**Kick-off memo: pipe inspection crawler**

Drain contractors and town sewer departments must film their pipes before they repair or accept them. We need a pipe inspection crawler for them: a tethered robot that drives through the sewer and sends back pictures. We plan 200 a year. It is a premium product, and one that gets stuck costs the customer more than its price.

**In the pipe**
- Pass a clean round bore of 300 mm.
- Hold the camera on the axis of bores from 400 to 700 mm, set from the van during the run.
- Look up to 90 degrees aside, and follow a joint all round, any number of times, within 20 s a turn. Bring its own light. Show the way back when reversing.
- Drive at 25 m/min, pull 120 N of tether drag, and clear 50 mm of debris on a flat floor.
- Carry 1 kg of extra equipment at camera height.

**Getting it there**
- No more than 26 kg, lowered on a rope.
- Stand in a chamber 900 mm long with the tether rising to the street.
- The camera end may strike the floor: 450 N from below.

**Environment**
- Sewage and grit, IP68. Customers' rules ask for a nitrogen charge of 1 bar inside, watched from the van.

**Our existing reel**
- 120 m of 9 mm tether: two 2.5 mm² supply cores and two twisted pairs.
- 48 V nominal, 270 W continuous (5.6 A), 10 A for short peaks. The reel is set to 51 V to make up for the cable.
- It may haul a dead crawler out with 1,500 N.

**Shop and suppliers**
We are a small machine builder. We and our suppliers can cast, forge, mould plastics and rubber, print, cut and bend sheet, weld, turn, mill, cut gears, heat-treat, coat and populate circuit boards.

The designer's answer:

**What a 300 mm bore leaves us**

In a round pipe the tyres stand on their outer edges, so width costs height. With tyres of 200 mm and 222 mm over the outside, the pipe's centre lies about 107 mm above the tyres' lowest line and its crown at 257 mm. The lamp on top reaches 232 mm. At 260 mm over the tyres the crown drops to about 232 mm and the lamp touches, so I stay at 222.

Between the wheels that leaves a hull 120 mm wide over its covers. It is 74 mm high, and under a 4 mm steel skid 59 mm of ground clearance remains.

**Driving four wheels through a 74 mm hull**

Each side has its own motor, so the crawler can steer. A 90 W motor with gearhead and encoder is 130 mm long and cannot lie across a 73 mm bay. The two lie lengthwise, side by side, and each turns its rear axle through 2:1 bevels.

- Speed: 6,700 rpm / (60 × 2) = 56 rpm, or 35 m/min.
- Torque: 5.4 N m × 2 × 0.93 = 10 N m a side.
- Pull: 20 N m / 0.1 m = 200 N, against 120 N wanted.

Spur gears carry the drive to the front axle, 280 mm away. Front and rear must turn the same way, so the number of idlers is odd. Three idlers would need a pitch diameter of 77 mm, more than the hull's height. Five of 37 teeth, module 1.25, fit between axle gears of 39. They are 42CrMo4, on needle bearings and hardened pins held at both ends.

**Keeping sewage out and gas in**

Each 420 stainless axle passes a 10 bar lip seal facing the water and an X-ring behind it for the gas. The land is hardened and ground, because grit would score a soft one. A cone of about 20 degrees leads the X-ring up to it.

Lids have O-ring cord in milled grooves. At 1 bar the deck is lifted by about 25,700 mm² × 0.1 MPa = 2.6 kN, or 160 N on each of its 16 M4 screws.

**Raising the camera and taking the knock**

A single swinging arm would tilt the camera as it rises. Four links of 266 mm form a parallelogram and keep it level. They turn through 55 degrees and raise it 266 × (sin 57° − sin 2°) = 214 mm. The head's axis then runs from 158 to 372 mm, the centre of bores from about 380 to 770 mm.

Carrier, head and payload are estimated at 4.2 kg: 4.2 × 9.81 × 0.266 = 11 N m, and the links add about 1.5. A gearmotor on the lift shaft would take every knock in its teeth. I use a Tr12 x 2 screw, whose 3.3 degree lead locks itself, with a bronze nut in a forked crank. The screw pushes 970 N at a lever of at least 24 mm, which gives 23 N m. Two gas springs help.

The knock is 450 N × 0.266 m = 120 N m.
- On the screw: at most 120 / 0.024 = 5 kN, taken by thrust bearings and two dowels in the deck. The motor shaft floats in the screw and gives torque only.
- On the shaft's 14 mm squares, 60 N m each: 3 × 60,000 / (12.9² × 5.7) = 190 MPa. A blow at the nose, 233 mm ahead of the links' ends, also presses along the upper links: 450 × 233 / 28.6 / 2 = 1.8 kN each. That adds 25 MPa. Links of 304 yield at 210 and could take a slight set, so the upper ones are duplex steel 1.4462, which yields at 450 MPa or more but costs more. The 420 shaft yields at about 345 even when annealed.

**A head that turns without end**

Following a joint any number of times rules out a cable through the roll axis. A 15-way slip ring sits in the hollow spindle. The pod swings 100 degrees each way in a fork.

Both axes use a 2 W, 850:1 gearmotor.
- Roll: 0.7 N m and 25 degrees/s, so a turn takes 14 s. Seal drag at a friction of 0.5 is (32 N × 10 mm + 20 N × 12.5 mm) × 0.5 = 0.29 N m.
- Swing: 0.5 N m. The seals take 2 × 16 N × 5 mm × 0.5 = 0.08, and the rest carries a 0.5 kg pod even 85 mm off balance.

Small gearheads break when the head is knocked, so each output gear is held by a friction clutch. Roll slips at 0.9 N m, swing at 0.7. Gravity sensors in hull and pod find zero again after a slip.

**Tail and rope**

With a rigid tail the crawler and its plug would be 924 mm long, too much for the chamber. A swivelling knuckle lets the plug stand up, and the length falls to about 790 mm. Hauling out at 1,500 N puts about 460 N on each of the upper two of the bracket's four M5 screws, which lie nearer to the line of pull. A bail of 8 mm stainless rod takes the lowering rope.

**Power and wires**

The tether's 240 m of core has about 1.7 ohm. The drive board's program holds the steady draw to 5.2 A, at which the tether drops 9 V and leaves 42 V. The drive board makes 12 V for everything but the wheel motors, and a brake resistor takes their current when the crawler runs downhill.

A control board sits under the hatch and a head board in a can behind the carrier. One 5 mm cable joins them, with a gas-tight socket at the housing. Pressure sensors watch both gas rooms. A small camera looks back over the tail.

**Making 200 a year**

Sand castings would still need every seal face and bearing seat machined, and die-casting tools do not pay at 200 a year. Hull, lids, carrier and the head's barrel, arms and pod are milled or turned from 6061-T6 and anodised. Flat pieces of 304 and duplex steel are laser-cut. The tyres need a mould, and are bonded to turned rims.

**Assembly and service**

Gear trains go in from the sides, then covers, drive unit, drive board and tail. Deck, housing and lift drive are built as one lid; links and head are added on the crawler. To change a drive motor, the lid is unplugged through the hatch and comes off, the motor plate's four screws and two threaded dowels are drawn, and the unit slides 7.5 mm out of mesh and lifts out. Wheels come off with one screw each.

**Check against the brief**

- 300 mm bore: met on paper with the tail pulled level, but the resting bail clears the crown by only about 4 mm. Scale or a sagging joint can catch it, so its seats must be recut to let it rest at 8 degrees instead of 12, which leaves about 20 mm.
- Camera on axis, 400 to 700 mm: met, 380 to 770.
- Look aside 90 degrees: met, 100. At 100 the nose passes the head's barrel by only 0.4 mm, so the swing must be limited to 95, which leaves about 4.
- Joint all round in 20 s: met, 14 s, endless.
- Light and rear view: provided; picture quality to be tested.
- 25 m/min: met, 35 at 48 V and about 30 at full pull.
- 120 N pull: the motors give 200 N, and about 180 N steadily within the supply's limit. The tyres need a friction of 120 / 226 = 0.53, to be tested in slime.
- 50 mm of debris: met, 59.
- 1 kg payload: met on paper. The lift has the torque, about 13 N m needed of 23, and the lamp box has four blind M4 threads in its roof, where a 300 mm bore leaves about 25 mm. With the payload's centre 60 mm above the carrier, a jolt of 10 g tips the 0.3 kg box about an edge 10 mm behind its two M3 screws: (98 N × 60 mm + 29 N × 15 mm) / 10 mm / 2 = 320 N each, and they yield at about 2.2 kN.
- 26 kg: met, 23 kg estimated. The bail is to be proof-lifted.
- 900 mm chamber: met, 790.
- 450 N knock: missed at the head. A blow at the nose puts 450 N × 166 / 42 = 1.8 kN on the rear roll bearing, a 6803 rated for 1.6 kN at most; it needs a larger one or a longer span. The lift's squares see 215 MPa against 345 in the shaft and 450 in the duplex links, if both share the load. The screw's core sees about 340 MPa, 290 of it from 2 kN of side thrust; 42CrMo4 yields at 750 or more once hardened and tempered. The head's other bearings and the link pivots also carry the overhang, and are to be worked out and tested.
- 1,500 N haul: low loads in the screws, 460 N where an M5 yields at about 6.4 kN; the whole path is to be proof-pulled.
- IP68 and 1 bar: to be tested.
- 270 W: met on paper, and to be checked with the reel. The rated 5.6 A is 269 W at 48 V, but 286 W at the reel's 51 V. The drive board's program therefore holds the steady draw to 5.2 A, or 265 W; that takes 0.4 A of the wheel motors' 4.6 and leaves about 180 N of steady pull. Peaks reach 8.6 A of the 10 allowed.
- Cost: not costed.

Still open: at full lift the head's cable bends to an estimated radius of 21 mm, where 38 is usual, so it is a wear part until it gets a longer loop or a more flexible cable. The links fit their squares with 0.04 mm of play, and some pairs will need fitting by hand. A square that bears alone sees up to about 430 MPa, so the shaft must be hardened and tempered. The video pair has no surge protection; the drive board needs a TVS array there.

design.py (build123d, millimetres) builds the pieces and their assembly, and ends with product, the parts list, where each made piece names the folder of its shop programs. Its other words: bodies: what moves as one, the first standing still; joins: how the copies of a body hold; joints: a tree, each at 0 in the pose drawn; stops: copies that meet at the end of a range; loops: pins that close a linkage; couples: gears, screws, belts and cables; rolls: how it runs on the floor; order: each copy with the way it comes from, and how far; show: about six seconds of the product at work; along: threaded on before the wire is fixed; yearly: how many are made in a year; spec: the ratings, loads, sizes and flows of such a product; drives: what moves each axis; tools: tool points with their payload; harnesses: wires and cables with their ends, holds and runs, cut to length. Part 1 of 4:

FILE: design.py
"""Tethered pipe inspection crawler: four driven wheels, parallelogram lift, lamp arch, roll-and-swing camera head."""

import math

from build123d import *


# x runs to the tail; the crawler's left is -y.
FORE, AFT, LEFT, RIGHT, UP, DOWN = (-1, 0, 0), (1, 0, 0), (0, -1, 0), (0, 1, 0), (0, 0, 1), (0, 0, -1)
SIDES = (-1, 1)

# ---- Standard sizes
PITCH = {2: 0.4, 2.5: 0.45, 3: 0.5, 4: 0.7, 5: 0.8, 6: 1}
CLEARANCE = {2: 2.4, 2.5: 2.9, 3: 3.4, 4: 4.5, 5: 5.5, 6: 6.6}
CAP_HEAD = {2: 3.8, 3: 5.5, 4: 7, 5: 8.5}  # ISO 4762
BUTTON_HEAD = {3: 5.7, 4: 7.6, 5: 9.5, 6: 10.5}  # ISO 7380
SUNK_HEAD = 2.24  # ISO 10642: head over thread diameter
GROOVE = {1: (1.4, 0.75), 1.5: (2.1, 1.15), 2: (2.7, 1.5)}  # by O-ring cord: width and depth, for a squeeze of 23 to 25%
X_CORD, X_GROOVE, X_PLAY = 1.78, (2, 1.6), 0.2  # greased X-rings on turning shafts: width and depth of the groove, for a squeeze of 10%; play of the bore beside it
LEAD_IN, LEAD_IN_R = 1.4, 2  # ISO 3601-2: length of the cone of 15 to 20 degrees that leads an X-ring onto an axle or the lift shaft, and its blend
RING_LEAD_IN, RING_RAMP = {1: 0.7, 1.5: 1.1}, 30  # by cord: length of the cone that leads an O-ring into its bore, and its degrees
SEAL_LAND = 1.2  # between an opening and the groove round it
CIRCLIP = {12: (11.5, 1.8, 3.3), 15: (14.3, 2.2, 3.6), 17: (16.2, 2.3, 3.8)}  # DIN 471: groove, ring width, lug
CIRCLIP_SLOT = 1.1
LARGE_WASHER = (6.6, 22, 2)  # DIN 440 M6
KEY, KEY_SEAT, KEY_WAY = 5, 3, 2.3  # DIN 6885: width, depth in the shaft, depth in the hub
GLAND_D, GLAND_PITCH, GLAND_H = 12, 1.5, 19  # EN 60423 M12 x 1.5
TR_ANGLE, TR_CLEARANCE, TR_TIP = 30, 0.25, 0.65  # DIN 103, pitch 2: between the flanks, room over each crest, width of the root for 7H/7e
SLIP = 0.04  # off the shaft where a hub or spigot slides on
PUSH = 0.01  # g5: off the shaft where a bearing ring or a ground hub is pushed on by hand
DOWEL_PLAY = 0.02  # in the piece that lifts off its dowels
GLASS_PLAY = 0.2  # behind a glass, so that its bezel tightens on metal; its O-ring keeps it still
CUP_PRESS = 0.03  # R6, for drawn cups in aluminium
PRESS, LIGHT_PRESS = 0.02, 0.01  # interference of pins and bearing rings; shoulders and clips locate the rings
BUSH_PRESS = 0.06  # turned acetal in aluminium
BUSH_OVERSIZE, RUBBER_OVERSIZE = 0.04, 0.2  # as sold, over their seat

# ---- Wheels (z of a wheel's pieces is the distance from the crawler's middle plane)
TYRE_R, TYRE_W, TRACK, WHEELBASE = 100, 40, 182, 280
LUGS, LUG_ANGLE, LUG_H = 32, 6.5, 7
RIM_R, RIM_SEAT_R, RIM_W, RIM_LIP = 74, 72, 38, 3
RIM_IN, RIM_OUT = (TRACK - RIM_W) / 2, (TRACK + RIM_W) / 2
WEB_IN, WEB_OUT, HUB_IN, WASHER_SEAT, WASHER_SEAT_D = 93, 100, 76.5, 98, 22.5
RIM_HOLE_D, RIM_HOLE_R, PULLER_D, PULLER_R = 22, 43, 6.6, 19

# ---- Hull (origin: middle of the front axle)
HULL_Y, HULL_Z, STERN = 55, 37, 330
BOW = [(-92, HULL_Z), (-92, 22), (-42, -HULL_Z)]
BAY, BAY_R, BAY_FLOOR = [(-36, 31), (84, 31), (94, 36.5), (306, 36.5)], 10.5, -27
GEAR_CASE_R, GEAR_CASE_Y = 26.5, 44.5
COVER_T, COVER_SCREW_R = 5, 32.5
AXLES = (0, WHEELBASE)
COVER_SCREWS = [(k * WHEELBASE / 5, s * COVER_SCREW_R) for k in range(6) for s in SIDES] + [(-COVER_SCREW_R, 0), (WHEELBASE + COVER_SCREW_R, 0)]
SKID_L, SKID_W, SKID_T = 340, 90, 4
SKID_SCREWS = [(x, s * 30) for x in (-10, 140, 290) for s in SIDES]

# ---- Wheel drive: 60:1 gearhead, 2:1 bevels, spur train; 6700 rpm gives 56 rpm and 35 m/min
# Teeth and needles are packed with lithium EP grease, NLGI 2: 2 x 5.4 N m less 7% leaves 10 N m a side.
MODULE, AXLE_TEETH, IDLER_TEETH, GEAR_W = 1.25, 39, 37, 8
IDLERS = [MODULE * ((AXLE_TEETH + IDLER_TEETH) / 2 + k * IDLER_TEETH) for k in range(5)]
GEAR_Y = (GEAR_CASE_Y + HULL_Y) / 2
IDLER_BEARING, PINION_BEARING = (8, 12, 8), (12, 16, 10)  # HK0808 and HK1210
IDLER_PIN_D, IDLER_PIN_L, IDLER_PIN_Y, IDLER_HUB_L = IDLER_BEARING[0], 18, 39.5, 10.2
AXLE_D, AXLE_END_D, AXLE_SQUARE, AXLE_THREAD, HUB_D = 15, 14, 11, 15.2, 22
WHEEL_COLLAR_D, WHEEL_COLLAR_T = 32, 2
AXLE_SHOULDER = HUB_IN - WHEEL_COLLAR_T
AXLE_END = WASHER_SEAT - 0.5  # short of the washer, so that the wheel's screw clamps hub and collar against the shoulder
AXLE_BEARING = (15, 28, 7)  # 6902
INNER_BEARING_Y, OUTER_BEARING_Y = GEAR_CASE_Y - AXLE_BEARING[2], 56.5
AXLE_SEAL, AXLE_RING_Y = (15, 25, 6), 66  # a 10 bar lip seal faces the water, which presses it on a shoulder; an X-ring behind it holds the gas
BOSS_D, BOSS_SPIGOT, BOSS_END, BOSS_SCREW_R, BOSS_RING = 54, 32, 74, 20.5, 47
BOSS_SCREWS = [(BOSS_SCREW_R * math.cos(k * math.tau / 3), BOSS_SCREW_R * math.sin(k * math.tau / 3)) for k in range(3)]
BEVEL_TEETH, BEVEL_PINION_TEETH, BEVEL_FACE, BEVEL_Y = 32, 16, 7, 26
KEY_L = 10
# Two square-ended keys fill the bevel wheel's length: counting 1.5 of them, 44 MPa at 10 N m and 71 at 16. Its hub has 3.9 mm of wall over them.
BEVEL_HUB_D, BEVEL_KEYS, BEVEL_SHIM = 28, (0, 180), (AXLE_D, 21, INNER_BEARING_Y - BEVEL_Y - KEY_L)
MOTOR_X, MOTOR_Y, MOTOR_PLATE_T, MOTOR_RECESS, MOTOR_SCREW_SEAT, MOTOR_LUG_T = 226, 18, 31, 5.5, 25, 5
MOTOR_FOOT_L, MOTOR_FOOT_T = 73, 10
PINION_WASHER = (12.2, 19, 1.5)
PINION_BACK = WHEELBASE - MOTOR_X - MOTOR_PLATE_T - PINION_WASHER[2]  # from the bevels' apex
PINION_CLIP, PINION_END = WHEELBASE - MOTOR_X - MOTOR_RECESS + 0.1, WHEELBASE - MOTOR_X - 3
MOTOR_FOOT_SCREWS = [(x, s * 8) for x in (45, 58) for s in SIDES]
MOTOR_DOWEL, MOTOR_DOWELS = (6, 16), [(37, 0), (66, 0)]
DOWEL_THREAD = (4, 6)  # ISO 8735: the dowels are drawn out by it, and the drive unit then slides ahead out of mesh
MOTOR_WIRE_Z, GROMMET_D, MOTOR_WIRE_SLOT = 23, 8, 3  # the tail's wires lift out through the slot
GEARHEAD_D, GEARHEAD_PILOT, GEARHEAD_PCD = 32, 21, 26
MOTOR_SHAFT = (8, 7, 20)  # diameter, over the flat, length
GEARHEAD_SCREWS = [(a * GEARHEAD_PCD / 8**0.5, b * GEARHEAD_PCD / 8**0.5) for a in SIDES for b in SIDES]
DRIVE_MOTOR = [(GEARHEAD_D, 48), (35, 71), (30, 11)]  # gearhead, motor, encoder: diameter and length
BOARD_T, POST_H = 1.6, 30
DRIVE_BOARD, DRIVE_BOARD_X = (104, 56), 24
DRIVE_BOARD_HOLES = [(a * 47, b * 23) for a in SIDES for b in SIDES]
BRAKE_RESISTOR, BRAKE_RESISTOR_FOOT = (50, 15, 16), 2.5
BRAKE_RESISTOR_SCREWS = [(s * 19.85, s * 10.7) for s in SIDES]

# ---- Deck, hood and rear housing (origin: on the deck plate, over the front axle)
DECK_T, DECK_FRONT, WAIST_Y, WAIST_END = 6, -56, 45, 142
HOOD_X, HOOD, HOOD_H, HOOD_WALL, HOOD_FLANGE_T, HOOD_ROOF, HOOD_EDGE = 8, (108, 66), 19, 4, 4, 10, 5
HOOD_SCREWS = [(HOOD_X + k * 56, s * 39.5) for k in (-1, 0, 1) for s in SIDES]
MOUNT, MOUNT_AT = (38, 14, 42), (4, 20)  # post for a sonde or a laser profiler
MOUNT_SCREWS = [(-12, 0), (12, 0)]
STERN_SCREWS = [(320, s * 25) for s in SIDES]
HOUSING_FRONT, HOUSING_REAR, HOUSING_H, SHOULDER_Z, CROWN_Y, SHOULDER_R = 98, 288, 59, 41, 39, 8
TURRET_R, TURRET_FACE = 21, 78
LIFT_SOCKET_Z, LIFT_SOCKET_D, LIFT_SOCKET_L, LIFT_SOCKET_FLANGE = 47.5, 14, 12, (18, 3)  # M14 x 1
LIFT_PLUG, LIFT_PLUG_NOSE = (12, 34), (9, 10)  # push-pull, 6 pins
TOE_H = 8
TOE_SCREWS = [(83, s * 39.5) for s in SIDES]
HOUSING_SCREWS, HOUSING_SCREW_SEAT = [(x, s * 48) for x in (160, 215, 270) for s in SIDES], 33
ROOM, ROOM_H, CRANK_ROOM_H = [(84.5, 15.5), (148, 15.5), (148, 37), (281, 37)], 48, 51
DUCT_Y, DUCT_H, GUARD, GUARD_T = 7.5, 55, (38, 30), 1  # the lift socket's leads pass over the crank in a covered duct
GUARD_SCREWS = [(s * 15, s * 11.2) for s in SIDES]
HATCH_X, HATCH, HATCH_T, HATCH_OPENING = 218, (128, 71), 3, (106, 48)
HATCH_SCREWS = [(k * 40, s * 30.5) for k in (-1, 0, 1) for s in SIDES] + [(k * 59.5, s * 19.5) for k in SIDES for s in SIDES]
REAR_CAMERA_Z, REAR_CAMERA_D, VALVE_AT, VALVE_D = 38, 14, (-24, 24), 8
DECK_WINDOW = [(148, 14.5), (250, 14.5), (250, 34), (276, 34)]  # for the lift motor, and for plugs beside it
DECK_SCREWS = [(187.5, s * 48) for s in SIDES]  # deck, housing, lift and head come off the hull as one lid
CONTROL_BOARD, CONTROL_BOARD_X = (84, 46), 212  # it passes the hatch
CONTROL_BOARD_HOLES = [(x, s * 19.5) for x in (-16, 27) for s in SIDES]

# ---- Lift
LINK_L, LINK_W, LINK_T, LINK_Y, LINK_REST, LIFT_RANGE = 266, 22, 6, 46, 2, 55  # 214 mm of rise
UPPER_PIVOT, LOWER_PIVOT = (126, 34), (108, 6)
LINK_EYE_D, LINK_EYE_L = 30, 45  # round the upper link's square
PIVOT_D, PIVOT_BUSH_D = 8, 10
SPRING_PIN, SPRING_Y, SPACER_L = 240, 61.5, 6
SPRING_TUBE, SPRING_ROD, SPRING_EYE = (15, 130), (6, 125), (14, 6, 16)

# ---- Lift drive: gearmotor, screw, nut and forked crank
# It locks itself, so it is sized for a knock of 120 N m, the crawler set down hard on its head: 5 kN on the screw, 2.2 kN on each pin of the nut.
# That gives 100 MPa of bending in the pins, 190 MPa on the squares, 125 MPa in the links and 390 MPa in the heat-treated fork.
LIFT_SHAFT_D, LIFT_SHAFT_SQUARE, LIFT_BUSH_D, LIFT_BUSH_PLAY = 20, 14, 26, 0.14  # pressing the bush in halves its play
LIFT_SHAFT_END_D = 19  # over the corners of the squares, which pass clear through the X-rings
LIFT_BUSH_Y, LIFT_SEAL_Y, LIFT_BUSH_RING_Y = (15.7, LINK_Y - 0.2), (39.7, 43.2), 35.5  # each bush holds two X-rings, and an O-ring outside
SCREW_D, SCREW_LEAD, SCREW_Z, SCREW_THREAD = 12, 2, 10, (103, 149)  # Tr12 x 2 locks itself at 3.3 degrees
CRANK_DROP = UPPER_PIVOT[1] - SCREW_Z
CRANK_ANGLE = 90 + LIFT_RANGE / 2 + LINK_REST  # from the link to the crank
CRANK_L, CRANK_Y, CRANK_HUB, CRANK_PIN_D, CRANK_SLOT = 32, 15.3, 13, 8, 16
NUT, NUT_PIN_D, NUT_PIN_Y, NUT_PIN_ROOT, SHOE, SHOE_T, SHOE_CHAMFER = 18, 9, 15, 1, 12, 5.8, 0.6
NUT_MOUTH = 13  # both ends are countersunk past the thread's root, so that its first turn has no feather edge
NUT_TRAVEL = 2 * CRANK_DROP * math.tan(math.radians(LIFT_RANGE / 2))
NUT_X = UPPER_PIVOT[0] + NUT_TRAVEL / 2
BLOCK_X, BLOCK_L, BLOCK_Y, BLOCK_R, BLOCK_EAR, BLOCK_WALL = 161, 29, 25, 16, 14, 5
BLOCK_SCREW_Y, BLOCK_DOWEL = 20.5, (4, 12)
BLOCK_SCREWS, BLOCK_DOWELS = [(x, s * BLOCK_SCREW_Y) for x in (12.5, 24.5) for s in SIDES], [(18.5, s * BLOCK_SCREW_Y) for s in SIDES]
SCREW_BEARING, THRUST_BEARING = (12, 28, 8), (12, 26, 9)  # a 6001, C0 2.4 kN against a knock's 1.5 kN of side load; a 51101 each way, C0 16.6 kN
THRUST_BORE, THRUST_CAP_D, THRUST_CAP_T, THRUST_CAP_SPIGOT, THRUST_CAP_EAR = THRUST_BEARING[1] + 1, 33, 10, 2, 11
THRUST_CAP_SCREWS, THRUST_CAP_RELIEF, THRUST_CAP_HOLE = [(s * BLOCK_SCREW_Y, 0) for s in SIDES], 24, 17
THRUST_SHIM = (19, 26, 0.5)  # the stack is measured, and shims of 0.3 to 1.2 in all are picked to leave 0.02 to 0.07 of end play
SCREW_COLLAR_D, SCREW_COLLAR = 20, (THRUST_CAP_SPIGOT + THRUST_SHIM[2] + THRUST_BEARING[2], BLOCK_L - BLOCK_WALL - THRUST_BEARING[2])
SCREW_CLIP = -THRUST_CAP_T - 0.1 - CIRCLIP_SLOT  # a circlip keeps the 6001 in the cap, with play, so that it takes no thrust
SCREW_SOCKET, CHIP_HOLE = (BLOCK_L - MOTOR_SHAFT[2] - 1, 19), (5.8, 2)
STEADY_X, STEADY, JOURNAL_D = 97, (8, 26, 19), 8
STEADY_SCREWS = [(0, s * 9.5) for s in SIDES]
LIMIT_SENSORS = [UPPER_PIVOT[0] + s * 17 for s in SIDES]  # the nut covers one wholly 2 mm before each end, and the encoder counts on from where it switched
SENSOR_L, SENSOR_Z = 12, SCREW_Z - NUT / 2 - 0.5  # set 0.5 under the nut: all-metal sensors are sure of bronze to 1.2
LIFT_MOTOR = [(GEARHEAD_D, 30), (31, 38), (28, 8)]

# ---- Bail and tail
BAIL_PIVOT, BAIL_D, BAIL_Y, BAIL_LEG, BAIL_BEND, BAIL_R, BAIL_REST = (105, 52), 8, 40.5, 224, 45, 15, 12
BAIL_SEAT_Y, BAIL_EYE, BAIL_FLAT, BAIL_PIN_D, BAIL_HOLE, BAIL_BLADE = 36, 11, 19, 6, 6.2, 1.96 * BAIL_D
BAIL_SWING = 86 - BAIL_REST  # its heels stop it short of upright, so that it falls back
TAIL_PIVOT, TAIL_REST = (386, 3), 82
TAIL_Y, TAIL_GAP, TAIL_FLANGE_Y, TAIL_FLANGE_T, TAIL_FLOOR, TAIL_WIRE_Y = 37.5, 17.5, 52, 10, -25, 27.5
TAIL_L = TAIL_PIVOT[0] - STERN
TAIL_SCREWS = [(s * 45.5, z) for s in SIDES for z in (-16, 10)]
KNUCKLE_R, KNUCKLE_L, SOCKET_D = 19, 40, 20
KNUCKLE_LEAD_IN = 2  # for the pins' O-rings; the bore runs out on the rounded heel, under the flats
TAIL_PIN_D, TAIL_PIN_BORE, TAIL_PIN_IN, TAIL_PIN_HEAD, TAIL_PIN_RINGS = 16, 9, 7, 3, (13, 20)
TAIL_NECK_D, TAIL_NECK_Y, TAIL_NECK_RING = 18, 22.5, 34.5  # the bore is wider where the wire hole meets it, so the inner O-rings pass clear of its edge
TAIL_PLUG_D, TAIL_PLUG_L = 10, 6  # M10 x 1
TAIL_PIN_SCREWS = [(0, s * 12.5) for s in SIDES]
PLUG_L, TETHER_D, LIFT_CABLE_D = 122, 9, 5

# ---- Carrier and lamps (origin: on the roll axis, in the carrier's back face)
CARRIER_PIVOT = (8, 28)
CARRIER_LOWER_PIVOT = tuple(c + low - up for c, low, up in zip(CARRIER_PIVOT, LOWER_PIVOT, UPPER_PIVOT))
CARRIER_T, ARCH_T, CARRIER_TOP, EAR_L, EAR_Y, EAR_Z = 22, 8, 44, 18, 36, 17
CARRIER_FRONT, CARRIER_Y = -CARRIER_T - ARCH_T, WAIST_Y - 0.1
LEG, LEG_BACK = [(61, -34), (61, -61), (31, -61), (31, -31)], -16
FOOT = [(CARRIER_Y, -61), (24, -61), (24, -31)]  # between the lower links
GEAR_ROOM, GEAR_ROOM_DEPTH = [(22, 33), (22, -7), (39.5, -7), (39.5, -50), (31.5, -50), (31.5, -30), (24, -19)], 14
BACK_T = 6
BACK_SCREWS = [(s * y, z) for y, z in ((38, 6), (35, -57), (30, 38)) for s in SIDES]
SMALL_DOWEL, BACK_DOWELS = (3, 8), [(s * 30.5, 8) for s in SIDES]
CARRIER_GLAND, BACK_WINDOWS = (-34, -21), [(s * 18, 3) for s in SIDES]
CAN, CAN_Z, CAN_R, CAN_L, CAN_WALL, CAN_END, CAN_FLANGE_T, CAN_EDGE = (52, 58), 10, 12, 80, 3, 6, 5, 4
CAN_SCREWS = [(s * y, z) for y, z in ((31, 24), (14, -26)) for s in SIDES]
HEAD_BOARD, HEAD_POST_H = (43, 49), 65
HEAD_POSTS = [(s * y, z) for y, z in ((15.5, 28), (12, -9.5)) for s in SIDES]
LAMP_AT, LAMP_D, LAMP_FACE, LAMP_FLOOR, LAMP_LAND, LAMP_THREAD, BEZEL_H = (46, -46), 29, -38, -25, 25, 24, 6
LED_D, LED_L, LED_WIRE_Y, PANE_D, PANE_T, PANE_LIP, APERTURE = 20, 12, 39, 18, 2, 1.5, 15.5
PANE_SEAT, PANE_RING_L = PANE_D + 2 * GROOVE[1.5][1], 3.3  # an O-ring lies round each glass, and a ring backs it
BOX, BOX_FRONT, BOX_REAR, BOX_LED_Y, BOX_BEZEL_T, BOX_SCREW_X = (72, 30), -35, 16, 13, 5, -10
BOX_Z = CARRIER_TOP + BOX[1] / 2
BOX_FLOOR = BOX_FRONT - BOX_BEZEL_T + PANE_LIP + PANE_T + GLASS_PLAY + PANE_RING_L + LED_L
BOX_SCREWS, BOX_SCREW_SEAT = [(BOX_SCREW_X, s * 14) for s in SIDES], 10
PAYLOAD_THREADS = [(x, s * 6) for x in (-14, 8) for s in SIDES]  # M4, blind, in the box's roof
BEZEL_SCREWS = [(s * 31, 0) for s in SIDES]

# ---- Camera head (origin: where the roll and swing axes cross)
NECK_D, NECK_L, NECK_LAND, NECK_THREAD, NECK_SPIGOT, NECK_FLATS = 38, 43, 34, 32, 15, 36
ROLL_BEARING, ROLL_TAIL_BEARING = (20, 32, 7), (17, 26, 5)  # 6804 and 6803, pressed into the neck; the spindle slides in them
ROLL_SEAL, NECK_WALL, NECK_BORE = (25, 35, 6), (-25, -20), 23  # a 10 bar lip seal faces the water; an X-ring in the wall holds the gas
SEAL_RAMP = 20  # degrees, wherever a seal goes on blind (DIN 3760: 15 to 30)
BARREL_D, BARREL_FRONT, BARREL_TAPER, BARREL_REAR, CAP_D, CAP_T = 72, 39, 82, 99, 64, 4
BARREL_BORE, BARREL_FLOOR, BARREL_WIRE_Y = 44, 65, 17
CAP_SCREWS = [(a * 19, b * 19) for a in SIDES for b in SIDES]
SPINDLE_X = CARRIER_FRONT - NECK_L - 1 - CAP_T  # in the carrier
SPINDLE_L, SPINDLE_SHOULDER, SPINDLE_SHOULDER_D, SPINDLE_STEP = -SPINDLE_X - 1, 15, 22.2, 33
SPINDLE_CLIP = CARRIER_FRONT + NECK_SPIGOT - SPINDLE_X
SLIP_RING, SLIP_STUB, STUB_GROMMET_D = (12.5, 24), (6, 8), 14
GAS_PORT_D, GAS_PORT_Z = 2, SPINDLE_L - SLIP_RING[1] - 5  # leads the carrier's gas past the glued slip ring to barrel and pod
FINE_MODULE, PINION_TEETH, ROLL_TEETH, SWING_TEETH, SWING_IDLER_TEETH, FINE_W = 0.8, 18, 34, 26, 22, 3.5
ROLL_MOTOR_Z = FINE_MODULE * (PINION_TEETH + ROLL_TEETH) / 2
SWING_IDLERS = [FINE_MODULE * ((SWING_TEETH + SWING_IDLER_TEETH) / 2 + k * SWING_IDLER_TEETH) for k in range(2)]
SWING_MOTOR_X = SWING_IDLERS[1] + FINE_MODULE * (SWING_IDLER_TEETH + PINION_TEETH) / 2
SWING_PIN_D, SWING_PIN_L, SWING_IDLER_W = 3, 8, 4.2
HEAD_MOTOR, HEAD_SHAFT, HEAD_PILOT, HEAD_MOTOR_WALL = [(16, 19), (15.6, 18), (14, 5)], (3, 2.5, 6.5), 6, 2.5
HEAD_MOTOR_SCREWS = [(0, s * 5.8) for s in SIDES]
ARM_IN, ARM_FLOOR, ARM_OUT, ARM_COVER_T, ARM_EDGE = 25.5, 33.5, 38, 3, 1.5
ARM_COVER_RECESS = (18, 1.8)  # for the clutch nut, or the wires' bend
ARM_TIP_R, ARM_ROOT_R, ARM_L, ARM_ROOM_R, ARM_RING = 21.5, 24.5, 57, 12, 19
ARM_SCREWS, ARM_DOWELS = [(x, s * 19) for x in (45, 61) for s in SIDES], [(53, s * 19) for s in SIDES]  # under the cover
ARM_COVER_SCREWS = [(-16.8, 0)] + [(x, s * y) for x, y in ((8, 17), (37, 18), (69, 14)) for s in SIDES]
SWING_BEARING, TRUNNION_D, TRUNNION_IN, TRUNNION_RING_Y, TRUNNION_SET_Y, TRUNNION_FLAT, TRUNNION_TAP = (10, 15, 4), 9, 17, 23.1, 19.8, 3.8, 12  # 6700
TRUNNION_BORE, TRUNNION_NOTCH = 5.5, (4, 3.5)  # the wires leave it sideways, beside the camera
WIPER, WIPER_RECESS = (10.2, 20, 1), 0.6  # a PTFE washer with 0.1 of play on each flank of the pod keeps grit from the X-ring, and shuts its groove
# Seal drag at a friction of 0.5, the grease washed out: swing 2 X-rings x 16 N x 5 mm, 0.08 N m of the rated 0.5; roll 32 N x 10 mm and 20 N x 12.5 mm, 0.29 N m of 0.7.
# Slip clutches: each output gear is free on its shaft and pressed on a lining (friction 0.3; 0.12 on its other face)
# Roll: 210 N slip at 0.9 N m. Swing: its nut is set to slip at 0.7 N m, near 280 N, and 0.1 mm of wear leaves 0.57. A knock then puts no more than 0.5 N m on a gearhead.
LINING_T, ROLL_CLUTCH_D, SWING_CLUTCH_D = 0.5, 25, 18
ROLL_SHIM, ROLL_SPRING, ROLL_SPRING_T, ROLL_SPRING_FREE, CLUTCH_PLATE_T = (17, 24, 1), (18, 24, 3), 0.8, 4, 3
CLUTCH_PLATE_Z = SPINDLE_CLIP + 1 + ROLL_SHIM[2] + ROLL_SPRING[2]
ROLL_GEAR_Z, ROLL_GEAR_WEB, ROLL_GEAR_RECESS, SPINDLE_FLAT = CLUTCH_PLATE_Z + CLUTCH_PLATE_T + LINING_T, 3, 21.5, 7.5
SNAP_RING = (16.3, 19.8, 1.2)  # for a 17 mm shaft
SWING_SPRING, SWING_SPRING_T, SWING_SPRING_FREE = (6.2, 12.5, 0.9), 0.7, 1.15  # two DIN 2093 C 12.5, nested, on the flat of their curve
SWING_FLANGE, SWING_JOURNAL_D, SWING_GEAR_W, SWING_GEAR_WEB = (ARM_FLOOR + 0.2, ARM_FLOOR + 1.1), 6, 2.7, 1
CLUTCH_WASHER, CLUTCH_FLATS, CLUTCH_NUT, CLUTCH_PITCH = (10, 0.5), 5, (8, 2), 0.5
SWING_GEAR_Z = SWING_FLANGE[1] + LINING_T
CLUTCH_WASHER_Z = SWING_GEAR_Z + SWING_GEAR_WEB + SWING_SPRING[2]
SWING_JOURNAL_END = CLUTCH_WASHER_Z + CLUTCH_WASHER[1] + CLUTCH_NUT[1]
CLUTCH_THREAD_Z = CLUTCH_WASHER_Z - 0.6
SWING_RANGE = 100
POD_D, POD_Y, POD_FRONT, POD_FACE, POD_LAND, POD_THREAD = 64, 25, -28, -39, 60, 58
POD_DOME = [(32, 18), (26, 26), (17, 32)]
CAMERA, CAMERA_FRONT, CAMERA_REAR, LENS_D, LENS_FRONT = (32, 41.5), -33, 18, 22, -40.5  # a 10x block of the Tamron MP1010M class, 58.5 long
POD_ROOM, POD_FLOOR, POD_CORNER_D = [v + 1 for v in CAMERA], CAMERA_REAR + 0.5, 6
POD_CORNERS = [(a * (CAMERA[0] / 2 - 2), b * (CAMERA[1] / 2 - 2)) for a in SIDES for b in SIDES]
PLUG_ROOM, PLUG_FLOOR, POD_DUCT, POD_DUCT_D = (28, 26), 25, (14.5, -8.5), 13  # behind the camera and beside it
BRACKET, BRACKET_POCKET = (7, 14, 5.3), (16, 53)
CAMERA_SEAT, CAMERA_SCREWS, BRACKET_SCREWS = CAMERA_FRONT + BRACKET[0], [(0, s * 23.5) for s in SIDES], [(BRACKET[0] / 2, s * 4) for s in SIDES]
BRACKETS = [Rot(angle, 0, 0) * Pos(CAMERA_FRONT, 0, CAMERA[1] / 2) for angle in (0, 180)]
CAMERA_HOLES, CAMERA_HOLE_L = [bracket * Pos(*p) for bracket in BRACKETS for p in BRACKET_SCREWS], 3.5
NOSE_L, NOSE_WALL, NOSE_MOUTH, WINDOW_D, WINDOW_T, LENS_HOLE = 20, 2, 49, 54, 2, 25
WINDOW_SEAT = WINDOW_D + 2 * GROOVE[1.5][1]
MASK_T, MASK_ROOM = NOSE_L - NOSE_WALL - WINDOW_T - GLASS_PLAY - (POD_FRONT - POD_FACE) - BOARD_T, (49, 39, 1.7)
RING_BOARD, RING_LED_R, RING_LEDS, RING_LED_HOLE, RING_PADS_Y = (53, 24), 19, 6, 8, 13.6
RING_SCREWS = [(s * 23.6, 0) for s in SIDES]


# ---- Features that many pieces share
SINK = (Align.CENTER, Align.CENTER, Align.MAX)
STAND = (Align.CENTER, Align.CENTER, Align.MIN)
CUT = Mode.SUBTRACT


def at(point, way=UP, x=None):
    """A place whose z points along way."""
    return Plane(origin=point, z_dir=way, x_dir=x or (RIGHT if way[0] else AFT)).location


def level(points, z, way=UP):
    """Places at (x, y) on a level face."""
    return [at((x, y, z), way) for x, y in points]


def flank(points, y, sides=SIDES):
    """Places at (x, z) on the left and right faces, pointing outward."""
    return [at((x, s * y, z), (0, s, 0)) for s in sides for x, z in points]


def across(points, x, way):
    """Places at (y, z) on a face that looks fore or aft."""
    return [at((x, y, z), way) for y, z in points]


def shifted(points, du, dv=0):
    return [(u + du, v + dv) for u, v in points]


def bore(places, d, depth):
    with Locations(*places):
        Cylinder(d / 2, depth, align=SINK, mode=CUT)


def boss(places, d, height):
    with Locations(*places):
        Cylinder(d / 2, height, align=STAND)


def tapped(places, size, depth):
    """Blind thread, with the tap drill's run-out under it."""
    bore(places, size, depth)
    bore(places, size - PITCH[size], depth + 1.6 * PITCH[size])


def countersunk(places, size, depth):
    bore(places, CLEARANCE[size], depth)
    with Locations(*places):
        Cone(size / 2, SUNK_HEAD * size / 2, (SUNK_HEAD - 1) * size / 2, align=SINK, mode=CUT)


def prism(sketch, axis, start, end, mode=Mode.ADD):
    """Extrudes a sketch in (y, z), (x, z) or (x, y) along "X", "Y" or "Z"."""
    plane = {"X": Plane.YZ.offset(start), "Y": Plane.XZ.offset(-start), "Z": Plane.XY.offset(start)}[axis]
    extrude(plane * sketch, end - start, dir={"X": AFT, "Y": RIGHT, "Z": UP}[axis], mode=mode)


def outline(points, radius=0):
    """Closed polygon, rounded by one radius or by one for each corner."""
    radii = radius if isinstance(radius, list) else [radius] * len(points)
    with BuildSketch(mode=Mode.PRIVATE) as sketch:
        area = sum(a[0] * b[1] - b[0] * a[1] for a, b in zip(points, points[1:] + points[:1]))
        Polygon(*(points if area > 0 else points[::-1]), align=None)
        for point, r in zip(points, radii):
            if r:
                fillet(sketch.vertices().sort_by_distance((*point, 0))[0], r)
    return sketch.sketch


def plan(half, radius=0):
    """Outline in (x, y), the same left and right."""
    return outline(half + [(x, -y) for x, y in half[::-1]], radius + radius[::-1] if isinstance(radius, list) else radius)


def section(half, radius=0):
    """Outline in (y, z), the same left and right."""
    return outline(half + [(-y, z) for y, z in half[::-1]], radius + radius[::-1] if isinstance(radius, list) else radius)


def pad(size, radius=0, centre=(0, 0)):
    return outline([(centre[0] + a * size[0] / 2, centre[1] + b * size[1] / 2) for a, b in ((-1, -1), (1, -1), (1, 1), (-1, 1))], radius)


def slot(start, end, width):
    with BuildSketch(mode=Mode.PRIVATE) as sketch:
        SlotCenterPoint(((start[0] + end[0]) / 2, (start[1] + end[1]) / 2), end, width)
    return sketch.sketch


def pear(r0, r1, length):
    """Two circles on the x axis and their common tangents."""
    sin = (r0 - r1) / length
    cos = math.sqrt(1 - sin**2)
    with BuildSketch(mode=Mode.PRIVATE) as sketch:
        with BuildLine():
            first = ThreePointArc((r0 * sin, r0 * cos), (-r0, 0), (r0 * sin, -r0 * cos))
            second = ThreePointArc((length + r1 * sin, -r1 * cos), (length + r1, 0), (length + r1 * sin, r1 * cos))
            Line(first @ 1, second @ 0)
            Line(second @ 1, first @ 0)
        make_face()
    return sketch.sketch


def cord_groove(opening, cord):
    rim = opening.face().outer_wire()
    return Face(rim.offset_2d(SEAL_LAND + GROOVE[cord][0]), [rim.offset_2d(SEAL_LAND)])


def ring_groove(places, inside, cord):
    """Groove in a face for an O-ring of that bore."""
    with BuildSketch(*places, mode=Mode.PRIVATE) as sketch:
        Circle((inside + cord + GROOVE[cord][0]) / 2)
        Circle((inside + cord - GROOVE[cord][0]) / 2, mode=CUT)
    extrude(sketch.sketch, -GROOVE[cord][1], mode=CUT)


def ring_mouth(places, d, length):
    """Cone in the mouth of a bore, wider than the O-ring that enters it; it runs out past the face."""
    height = length + 0.3
    with Locations(*[place * Pos(0, 0, -length) for place in places]):
        Cone(d / 2, d / 2 + height * math.tan(math.radians(RING_RAMP)), height, align=STAND, mode=CUT)


def notch(r, z, width, depth):
    """Points of a groove in a turned profile that runs toward +z; z is its middle."""
    return [(r, z - width / 2), (r - depth, z - width / 2), (r - depth, z + width / 2), (r, z + width / 2)]


def clip_notch(d, z):
    return notch(d / 2, z, CIRCLIP_SLOT, (d - CIRCLIP[round(d)][0]) / 2)


def x_groove(shaft_d, z, play=X_PLAY):
    """Points of an X-ring's groove in a bore that runs toward -z."""
    return notch((shaft_d + play) / 2, z, -X_GROOVE[0], play / 2 - X_GROOVE[1])


def ramp(small, large):
    """Length of the cone that leads a seal from one radius up to the other."""
    return round((large - small) / math.tan(math.radians(SEAL_RAMP)), 1)


def lead_in(land_d, end_d, shoulder):
    """Points of the cone from a seal's land down to the shaft's shoulder at that z."""
    return [(land_d / 2, shoulder - math.copysign(LEAD_IN, shoulder)), (end_d / 2, shoulder)]


def turned(profile, axis=Axis.Z):
    """Revolves (radius, length) points; a third number chamfers that corner, a negative one rounds it."""
    points = [p[:2] if axis == Axis.Z else p[1::-1] for p in profile]
    with BuildSketch(mode=Mode.PRIVATE) as sketch:
        add(outline(points))
        for point, p in zip(points, profile):
            if len(p) > 2:
                (chamfer if p[2] > 0 else fillet)(sketch.vertices().sort_by_distance((*point, 0))[0], abs(p[2]))
    revolve(Plane.XZ * sketch.sketch, axis)


BACKLASH = 0.08  # of the module


def flank_points(module, teeth):
    """Radius and half tooth angle at the foot, the pitch circle and the tip of a 20 degree involute."""
    r = module * teeth / 2
    base = r * math.cos(math.radians(20))
    involute = lambda radius: math.tan(math.acos(base / radius)) - math.acos(base / radius)
    half = (math.pi / 2 - BACKLASH) / teeth + involute(r)
    return [(radius, half - involute(radius)) for radius in (max(base, r - 1.25 * module), r, r + module)]


def polar(r, angle):
    return (r * math.cos(angle), r * math.sin(angle))


def spur_teeth(module, teeth, start, end):
    """Cuts the gaps into a blank about z; a tooth stands on +x."""
    with BuildSketch(Plane.XY.offset(start), mode=Mode.PRIVATE) as gaps:
        with PolarLocations(0, teeth, 180 / teeth):
            add(tooth_gap(module, teeth))
    extrude(gaps.sketch, end - start, dir=UP, mode=CUT)


def tooth_gap(module, teeth):
    """One gap, about +x."""
    side = [(r, math.pi / teeth - half) for r, half in flank_points(module, teeth)]
    root, clear = module * (teeth / 2 - 1.25), module * (teeth / 2 + 1.6)
    with BuildSketch(mode=Mode.PRIVATE) as gap:
        with BuildLine():
            for s in SIDES:
                ThreePointArc(*[polar(r, s * a) for r, a in side])
            (foot, a), (tip, b) = side[0], side[-1]
            Polyline(polar(tip, -b), polar(clear, -b), polar(clear, b), polar(tip, b))
            Polyline(polar(foot, -a), *([polar(root, -a), polar(root, a)] if foot > root else []), polar(foot, a))
        make_face()
    return gap.sketch


def bevel_gear(teeth, mate, front, hub):
    """Straight bevel gear with its apex at the origin; hub is the turned profile behind the teeth, toward +z."""
    cone = math.atan2(teeth, mate)
    reach = MODULE * math.hypot(teeth, mate) / 2
    toe = 1 - BEVEL_FACE / reach
    heel = lambda h, f=1: (f * (reach * math.sin(cone) + h * math.cos(cone)), f * (reach * math.cos(cone) - h * math.sin(cone)))
    rim, lip = heel((reach * math.cos(cone) - hub[0][1]) / math.sin(cone)), heel(-1.6 * MODULE, toe)
    turned([(hub[-1][0], front), (lip[0] - 0.5, front), lip, heel(MODULE, toe), heel(MODULE), rim, *hub])
    virtual = teeth / math.cos(cone)
    back_cone = Plane(origin=(0, 0, reach / math.cos(cone)), x_dir=(math.cos(cone), 0, -math.sin(cone)), z_dir=(math.sin(cone), 0, math.cos(cone)))
    wires = [(Plane(back_cone.origin * f, back_cone.x_dir, back_cone.z_dir) * tooth_gap(MODULE * f, virtual)).wire() for f in (toe - 0.05, 1.05)]
    with PolarLocations(0, teeth, 180 / teeth):
        add(Solid.make_loft(wires, ruled=True), mode=CUT)


def keyway(bore_d, start, end, angle=0):
    reach = bore_d / 2 + KEY_WAY
    prism(Rot(0, 0, angle) * pad((reach, KEY), centre=(reach / 2, 0)), "Z", start, end, CUT)


def flat(height, start, end):
    """Flat on the +x side of a shaft along z, or on the -x side for a negative height."""
    prism(pad((20, 60), centre=(height + math.copysign(10, height), 0)), "Z", start, end, CUT)


def square(side, start, end, angle=0):
    """Square on a shaft along z, for a hole of that side."""
    prism(pad((3 * side, 3 * side)) - Rot(0, 0, angle) * pad(2 * [side - SLIP]), "Z", start, end, CUT)


def d_bore(d, height, start, end):
    """Hole along z with a flat on its +x side."""
    with BuildSketch(mode=Mode.PRIVATE) as hole:
        Circle(d / 2)
        with Locations((height + d / 2, 0)):
            Rectangle(d, d, mode=CUT)
    prism(hole.sketch, "Z", start, end, CUT)


def trapezoidal_thread(place, root, crest, turns):
    """Right-hand groove along the place's z, which starts on its x; root and crest are radii."""
    rim = crest + math.copysign(TR_CLEARANCE, crest - root)
    half = TR_TIP / 2 + abs(rim - root) * math.tan(math.radians(TR_ANGLE / 2))
    with BuildLine(mode=Mode.PRIVATE) as path:
        Helix(SCREW_LEAD, SCREW_LEAD, root)
    groove = Plane.XZ * outline([(root, -TR_TIP / 2), (rim, -half), (rim, half), (root, TR_TIP / 2)])
    turn = sweep(groove, path.line, is_frenet=True, mode=Mode.PRIVATE)
    for k in range(turns):
        add(place * Pos(0, 0, k * SCREW_LEAD) * turn, mode=CUT)


# ---- Hull and wheel drives
def bay():
    return plan(BAY, BAY_R)


def gear_case():
    return slot((0, 0), (WHEELBASE, 0), 2 * GEAR_CASE_R)


def make_hull():
    with BuildPart() as hull:
        prism(outline(BOW + [(STERN, -HULL_Z), (STERN, HULL_Z)], [4, 10, 20, 4, 0]), "Y", -HULL_Y, HULL_Y)
        prism(bay(), "Z", BAY_FLOOR, HULL_Z, CUT)
        prism(cord_groove(bay(), 2), "Z", HULL_Z - GROOVE[2][1], HULL_Z, CUT)
        for s in SIDES:
            prism(gear_case(), "Y", s * GEAR_CASE_Y, s * HULL_Y, CUT)
            prism(cord_groove(gear_case(), 1.5), "Y", s * (HULL_Y - GROOVE[1.5][1]), s * HULL_Y, CUT)
        axles = flank([(x, 0) for x in AXLES], GEAR_CASE_Y)
        bore(axles, AXLE_BEARING[1], AXLE_BEARING[2])  # H7: the bearing is tight on its axle and slides in here
        bore(axles, AXLE_BEARING[1] - 3, 15)
        bore(flank([(x, 0) for x in IDLERS], GEAR_CASE_Y), IDLER_PIN_D - PRESS, GEAR_CASE_Y - IDLER_PIN_Y + 0.7)
        tapped(flank(COVER_SCREWS, HULL_Y), 3, 6)
        tapped(level(HOOD_SCREWS + TOE_SCREWS + HOUSING_SCREWS + STERN_SCREWS, HULL_Z) + level(SKID_SCREWS, -HULL_Z, DOWN), 4, 7.2)
        tapped(level(shifted(MOTOR_FOOT_SCREWS, MOTOR_X), BAY_FLOOR), 4, 7.2)
        bore(level(shifted(MOTOR_DOWELS, MOTOR_X), BAY_FLOOR), MOTOR_DOWEL[0] - PRESS, MOTOR_DOWEL[1] - MOTOR_FOOT_T + 0.7)
        tapped(level(shifted(DRIVE_BOARD_HOLES + BRAKE_RESISTOR_SCREWS, DRIVE_BOARD_X), BAY_FLOOR), 3, 7)
        tapped(across(shifted(TAIL_SCREWS, 0, TAIL_PIVOT[1]), STERN, AFT), 5, 11.5)
        bore([at((STERN, 0, TAIL_PIVOT[1]), AFT)], GROMMET_D, 25)
    return hull.part


def make_side_cover():
    """The inner face lies on z = 0."""
    with BuildPart() as cover:
        prism(slot((0, 0), (WHEELBASE, 0), 2 * HULL_Z), "Z", 0, COVER_T)
        bore(level([(x, 0) for x in AXLES], COVER_T), BOSS_SPIGOT, COVER_T)
        bore(level([(x, 0) for x in IDLERS], 0, DOWN), IDLER_PIN_D + SLIP, 3.3)
        countersunk(level(COVER_SCREWS, COVER_T), 3, COVER_T)
        countersunk(level([p for x in AXLES for p in shifted(BOSS_SCREWS, x)], 0, DOWN), 3, COVER_T)
    return cover.part


def make_seal_carrier():
    face, seat, lip = HULL_Y + COVER_T, OUTER_BEARING_Y + AXLE_BEARING[2] + 0.1, BOSS_END - AXLE_SEAL[2]
    spigot, bearing, seal = (BOSS_SPIGOT - SLIP) / 2, AXLE_BEARING[1] / 2, AXLE_SEAL[1] / 2  # it slides off its bearing with the side cover
    wall = (AXLE_D + X_PLAY) / 2
    with BuildPart() as carrier:
        turned([(bearing, HULL_Y + 0.5, 0.4), (spigot, HULL_Y + 0.5, 0.4), (spigot, face), (BOSS_D / 2, face), (BOSS_D / 2, BOSS_END, 2),
                (seal, BOSS_END, 0.5), (seal, lip), (wall, lip), *x_groove(AXLE_D, AXLE_RING_Y), (wall, seat + 0.4), (11.5, seat + 0.4), (11.5, seat), (bearing, seat)])
        ring_groove([at((0, 0, face), DOWN)], BOSS_RING, 1.5)
        tapped(level(BOSS_SCREWS, face, DOWN), 3, 6)
    return carrier.part


def key_seat(start, end, angle=0):
    """In an axle; start and end are the middles of its round ends."""
    side = round(math.cos(math.radians(angle)))
    prism(slot((0, start), (0, end), KEY), "X", side * (AXLE_D / 2 - KEY_SEAT), side * AXLE_D, CUT)


def axle(clip, seat, bevel_keys=()):
    """The seal land is induction hardened to 52 HRC and ground, and its lead-in is polished. The lip seal goes on over a thimble that covers the square."""
    (r, land_end), (end, _) = lead_in(AXLE_D + LIGHT_PRESS, AXLE_END_D, AXLE_SHOULDER)
    step = [(seat / 2, INNER_BEARING_Y - 0.5), (r, INNER_BEARING_Y)] if clip < INNER_BEARING_Y else []
    with BuildPart() as shaft:
        turned([(0, clip - 2.8), (seat / 2, clip - 2.8, 0.5), *clip_notch(seat, clip - CIRCLIP_SLOT / 2), *step, (r, HULL_Y), (r + 2, HULL_Y), (r + 2, OUTER_BEARING_Y),
                (r, OUTER_BEARING_Y), (r, land_end, -LEAD_IN_R), (end, AXLE_SHOULDER), (end, AXLE_END, 1.5), (0, AXLE_END)])
        square(AXLE_SQUARE, AXLE_SHOULDER, AXLE_END)
        key_seat(GEAR_Y - (KEY_L - KEY) / 2, GEAR_Y + (KEY_L - KEY) / 2)
        for angle in bevel_keys:
            key_seat(clip - KEY, clip + KEY_L, angle)
        tapped([at((0, 0, AXLE_END))], 6, AXLE_THREAD)
    return shaft.part


def make_front_axle():
    return axle(INNER_BEARING_Y, AXLE_D + LIGHT_PRESS)


def make_rear_axle():
    """The bevel wheel is pushed on by hand; its keys lie between shim and circlip."""
    return axle(BEVEL_Y, AXLE_D - PUSH, BEVEL_KEYS)

def make_wheel_collar():
    """Spreads the hub's clamping force over the axle's shoulder, and flings grit off the seal."""
    with BuildPart() as collar:
        Cylinder(WHEEL_COLLAR_D / 2, WHEEL_COLLAR_T, align=STAND)
        prism(pad(2 * [AXLE_SQUARE + 0.2]), "Z", 0, WHEEL_COLLAR_T, CUT)
    return collar.part


def train_gear(teeth, bore_d, hub_l):
    tip, hub, w = MODULE * (teeth / 2 + 1), hub_l / 2, GEAR_W / 2
    turned([(bore_d / 2, -hub, 0.4), (HUB_D / 2, -hub), (HUB_D / 2, -w), (tip, -w), (tip, w), (HUB_D / 2, w), (HUB_D / 2, hub), (bore_d / 2, hub, 0.5)])
    spur_teeth(MODULE, teeth, -w, w)


def make_axle_gear():
    with BuildPart() as gear:
        train_gear(AXLE_TEETH, AXLE_D, HULL_Y - GEAR_CASE_Y)
        keyway(AXLE_D, -GEAR_W, GEAR_W)
    return gear.part


def make_idler():
    with BuildPart() as gear:
        train_gear(IDLER_TEETH, IDLER_BEARING[1] - PRESS, IDLER_HUB_L)
    return gear.part


def make_motor_plate():
    """The motors' faces lie on x = 0. Each pinion runs in two needle bearings, in line with its gearhead's pilot."""
    motors, top = across([(s * MOTOR_Y, 0) for s in SIDES], 0, FORE), 17
    motor_screws = [p for s in SIDES for p in shifted(GEARHEAD_SCREWS, s * MOTOR_Y)]
    with BuildPart() as plate:
        prism(section([(35.5, BAY_FLOOR), (35.5, top)], [0, 5]), "X", 0, MOTOR_PLATE_T)
        prism(section([(20, 0), (20, top), (12, top), (7, MOTOR_WIRE_Z + 7)], [0, 0, 6.5, 3]), "X", MOTOR_PLATE_T - MOTOR_LUG_T, MOTOR_PLATE_T)
        prism(plan([(0, 14), (MOTOR_FOOT_L, 14)]), "Z", BAY_FLOOR, BAY_FLOOR + MOTOR_FOOT_T)
        bore(motors, GEARHEAD_PILOT, MOTOR_RECESS)
        bore(motors, PINION_BEARING[1] - CUP_PRESS, MOTOR_PLATE_T)
        bore(across(motor_screws, 0, FORE), CLEARANCE[3], MOTOR_PLATE_T)
        bore(across(motor_screws, MOTOR_PLATE_T, AFT), 6.5, MOTOR_PLATE_T - MOTOR_SCREW_SEAT)
        bore([at((MOTOR_PLATE_T, 0, MOTOR_WIRE_Z), AFT)], GROMMET_D, MOTOR_LUG_T)
        prism(plan([(0, MOTOR_WIRE_SLOT / 2), (MOTOR_PLATE_T, MOTOR_WIRE_SLOT / 2)]), "Z", MOTOR_WIRE_Z, HULL_Z, CUT)
        bore(level(MOTOR_FOOT_SCREWS, BAY_FLOOR, DOWN), CLEARANCE[4], MOTOR_FOOT_T)
        bore(level(MOTOR_DOWELS, BAY_FLOOR, DOWN), MOTOR_DOWEL[0] + DOWEL_PLAY, MOTOR_FOOT_T)
    return plate.part


def make_skid():
    with BuildPart() as skid:
        prism(pad((SKID_L, SKID_W), 15, (WHEELBASE / 2, 0)), "Z", 0, SKID_T)
        countersunk(level(SKID_SCREWS, SKID_T), 4, SKID_T)
    return skid.part


def make_rim():
    with BuildPart() as rim:
        turned([(0, HUB_IN), (12, HUB_IN), (12, WEB_IN, -3), (67, WEB_IN, -3), (67, RIM_IN), (RIM_R, RIM_IN, 0.5),
                *notch(RIM_R, TRACK / 2, RIM_W - 2 * RIM_LIP, RIM_R - RIM_SEAT_R), (RIM_R, RIM_OUT, 0.5), (69, RIM_OUT, -2), (61, WEB_OUT, -5),
                (WASHER_SEAT_D / 2, WEB_OUT), (WASHER_SEAT_D / 2, WASHER_SEAT), (0, WASHER_SEAT)])
        bore(level([polar(RIM_HOLE_R, k * math.tau / 6) for k in range(6)], WEB_OUT), RIM_HOLE_D, WEB_OUT - WEB_IN)
        bore(level([polar(PULLER_R, (k / 3 - 0.25) * math.tau) for k in range(3)], WEB_OUT), PULLER_D, WEB_OUT - WEB_IN)
        prism(pad(2 * [AXLE_SQUARE]), "Z", HUB_IN, WASHER_SEAT, CUT)
        with Locations((0, 0, HUB_IN)):
            Cone(AXLE_SQUARE / 2 + 1, AXLE_SQUARE / 2 - 1, 2, align=STAND, mode=CUT)
    return rim.part


def make_tyre():
    w, bead = TYRE_W / 2, RIM_W / 2 - RIM_LIP
    carcass = plan([(RIM_SEAT_R, bead), (RIM_R, bead), (RIM_R, w - 1), (TYRE_R - LUG_H, w - 1)], [0, 0, 0, 10])
    lug = plan([(RIM_R + 4, w - 2), (RIM_R + 9, w), (TYRE_R, w - 1)], [0, 0, 9])
    with BuildPart() as tyre:
        revolve(Plane.XZ * carcass, Axis.Z)
        block = revolve(Plane.XZ * lug, Axis.Z, LUG_ANGLE, mode=Mode.PRIVATE)
        with PolarLocations(0, LUGS, -LUG_ANGLE / 2):
            add(block)
    return tyre.part


# ---- Deck and housings
def hood_room():
    return pad([v - 2 * HOOD_WALL for v in HOOD], 10, (HOOD_X, 0))


def housing_room():
    return plan(ROOM, [15, 6, 8.5, 8.5])


def hatch_opening(x=0):
    return pad(HATCH_OPENING, 9, (x, 0))


def make_deck():
    with BuildPart() as deck:
        prism(plan([(DECK_FRONT, WAIST_Y), (WAIST_END, WAIST_Y), (WAIST_END + 10, HULL_Y), (STERN, HULL_Y)], [8, 9, 6, 6]), "Z", -DECK_T, 0)
        prism(pad((88, 54), 10, (HOOD_X + 4, 0)), "Z", -DECK_T, 0, CUT)
        prism(plan(DECK_WINDOW, 5.5), "Z", -DECK_T, 0, CUT)
        countersunk(level(DECK_SCREWS, -DECK_T, DOWN), 4, DECK_T)
        bore(level(HOOD_SCREWS + TOE_SCREWS + HOUSING_SCREWS + STERN_SCREWS, 0), CLEARANCE[4], DECK_T)
        bore(level(shifted(BLOCK_SCREWS, BLOCK_X), 0), 4, DECK_T)
        bore(level(shifted(BLOCK_DOWELS, BLOCK_X), 0), BLOCK_DOWEL[0] - PRESS, DECK_T)
        bore(level(shifted(STEADY_SCREWS, STEADY_X) + shifted(CONTROL_BOARD_HOLES, CONTROL_BOARD_X), 0), 3, DECK_T)
        bore(level([(x, 0) for x in LIMIT_SENSORS], 0), 5, DECK_T)  # M5 x 0.5
    return deck.part


def make_hood():
    with BuildPart() as hood:
        prism(pad(HOOD, 10 + HOOD_WALL, (HOOD_X, 0)), "Z", 0, HOOD_H)
        fillet(hood.edges().group_by(Axis.Z)[-1], HOOD_EDGE)
        prism(plan([(DECK_FRONT, WAIST_Y), (2 * HOOD_X - DECK_FRONT, WAIST_Y)], 8), "Z", 0, HOOD_FLANGE_T)
        prism(hood_room(), "Z", 0, HOOD_H - HOOD_ROOF, CUT)
        prism(cord_groove(hood_room(), 1.5), "Z", 0, GROOVE[1.5][1], CUT)
        bore(level(HOOD_SCREWS, HOOD_FLANGE_T), CLEARANCE[4], HOOD_FLANGE_T)
        tapped(level(shifted(MOUNT_SCREWS, *MOUNT_AT), HOOD_H), 4, 7.2)
    return hood.part


def make_accessory_post():
    length, width, height = MOUNT
    with BuildPart() as post:
        prism(section([(length / 2, 0), (length / 2, height)], [0, 2]), "Y", -width / 2, width / 2)
        bore(level(MOUNT_SCREWS, height), CLEARANCE[4], height)
        bore(level(MOUNT_SCREWS, height), 8, 3)
        tapped([at((0, 0, height))], 6, 12)
    return post.part


def make_rear_housing():
    shaft, bail = flank([UPPER_PIVOT], HULL_Y), Pos(*BAIL_PIVOT) * Rot(0, 0, BAIL_REST)
    with BuildPart() as housing:
        prism(plan([(HOUSING_FRONT, WAIST_Y), (WAIST_END, WAIST_Y), (WAIST_END + 10, HULL_Y), (HOUSING_REAR, HULL_Y)], [0, 9, 6, 10]), "Z", 0, HOUSING_H)
        prism(section([(HULL_Y, 0), (HULL_Y, SHOULDER_Z), (CROWN_Y, HOUSING_H)], [0, SHOULDER_R, SHOULDER_R]), "X", 0, STERN, Mode.INTERSECT)
        prism(plan([(TURRET_FACE, TURRET_R), (HOUSING_FRONT, TURRET_R), (HOUSING_FRONT, 32), (HOUSING_FRONT + 5, 32)], [12.5, 6.5, 0, 0]), "Z", 0, HOUSING_H)
        prism(plan([(TURRET_FACE, WAIST_Y), (HOUSING_FRONT, WAIST_Y)], [8, 0]), "Z", 0, TOE_H)
        prism(housing_room(), "Z", 0, ROOM_H, CUT)
        prism(plan([ROOM[0], (HATCH_X, ROOM[0][1])], [15, 0]), "Z", 0, CRANK_ROOM_H, CUT)
        prism(plan([(ROOM[0][0], DUCT_Y), (HATCH_X, DUCT_Y)], [DUCT_Y - 0.5, 0]), "Z", 0, DUCT_H, CUT)
        tapped(level(shifted(GUARD_SCREWS, UPPER_PIVOT[0]), CRANK_ROOM_H, DOWN), 3, 5)
        prism(hatch_opening(HATCH_X), "Z", 0, HOUSING_H, CUT)
        prism(cord_groove(housing_room(), 1.5), "Z", 0, GROOVE[1.5][1], CUT)
        heel = [tuple((Rot(0, 0, BAIL_SWING) * Pos(u, v)).position)[:2] for u, v in ((-BAIL_EYE - 3.5, 20), (-BAIL_EYE - 3.5, -BAIL_BLADE / 2), (-6.4, -BAIL_BLADE / 2))]
        scallop = outline([*heel, (10, heel[-1][1]), (21, -BAIL_D / 2), (70, -BAIL_D / 2), (70, 20), (-20, 20)], [0, 3.2] + 6 * [0])
        for s in SIDES:
            prism(bail * scallop, "Y", s * BAIL_SEAT_Y, s * HULL_Y, CUT)  # the bail lies on its floor, and its heel stops on the step
        bore(shaft, LIFT_BUSH_D, HULL_Y)
        ring_mouth(flank([UPPER_PIVOT], WAIST_Y), LIFT_BUSH_D, RING_LEAD_IN[1.5])
        tapped(flank([LOWER_PIVOT], WAIST_Y), 6, 11)
        tapped(flank([BAIL_PIVOT], BAIL_SEAT_Y), 5, 9.5)
        tapped(level(DECK_SCREWS, 0, DOWN), 4, 7.2)
        bore(level(HOUSING_SCREWS, HOUSING_H), 8, HOUSING_H - HOUSING_SCREW_SEAT)
        bore(level(HOUSING_SCREWS + TOE_SCREWS, 0, DOWN), CLEARANCE[4], HOUSING_SCREW_SEAT)
        tapped(level(shifted(HATCH_SCREWS, HATCH_X), HOUSING_H), 3, 6)
        bore([at((TURRET_FACE, 0, LIFT_SOCKET_Z), FORE)], LIFT_SOCKET_D, LIFT_SOCKET_L + 1)
        bore([at((HOUSING_REAR, 0, REAR_CAMERA_Z), AFT)], REAR_CAMERA_D, 8)  # M14 x 1
        bore([at((HOUSING_REAR, *VALVE_AT), AFT)], VALVE_D, 8)  # M8 x 1
    return housing.part


def make_wire_guard():
    with BuildPart() as guard:
        prism(pad(GUARD, 2), "Z", 0, GUARD_T)
        bore(level(GUARD_SCREWS, GUARD_T), CLEARANCE[3], GUARD_T)
    return guard.part


def make_hatch():
    with BuildPart() as hatch:
        prism(pad(HATCH, 7), "Z", 0, HATCH_T)
        chamfer(hatch.edges().group_by(Axis.Z)[-1], 1)
        prism(cord_groove(hatch_opening(), 1.5), "Z", 0, GROOVE[1.5][1], CUT)
        countersunk(level(HATCH_SCREWS, HATCH_T), 3, HATCH_T)
    return hatch.part


# ---- Lift
def make_bearing_block():
    """The screw's axis is x. Its collar runs between two thrust bearings, one on the rear wall and one on the cap."""
    ear, wall = BLOCK_EAR - SCREW_Z, BLOCK_L - BLOCK_WALL
    with BuildPart() as block:
        prism(section([(14, -BLOCK_R), (14, -SCREW_Z), (BLOCK_Y, -SCREW_Z), (BLOCK_Y, ear), (BLOCK_R, ear), (BLOCK_R, BLOCK_R)]), "X", 0, BLOCK_L)
        bore([at((0, 0, 0), FORE)], THRUST_BORE, wall)
        bore([at((0, 0, 0), FORE)], SCREW_D + 2, BLOCK_L)
        bore([at((BLOCK_L, 0, 0), AFT)], GEARHEAD_PILOT, 2.2)
        bore(across(GEARHEAD_SCREWS, 0, FORE), 7, wall)
        countersunk(across(GEARHEAD_SCREWS, wall, FORE), 3, BLOCK_WALL)
        tapped(across(THRUST_CAP_SCREWS, 0, FORE), 4, 7.2)
        bore(level(BLOCK_SCREWS, ear), CLEARANCE[4], BLOCK_EAR)
        bore(level(BLOCK_DOWELS, ear), BLOCK_DOWEL[0] + DOWEL_PLAY, BLOCK_EAR)
    return block.part
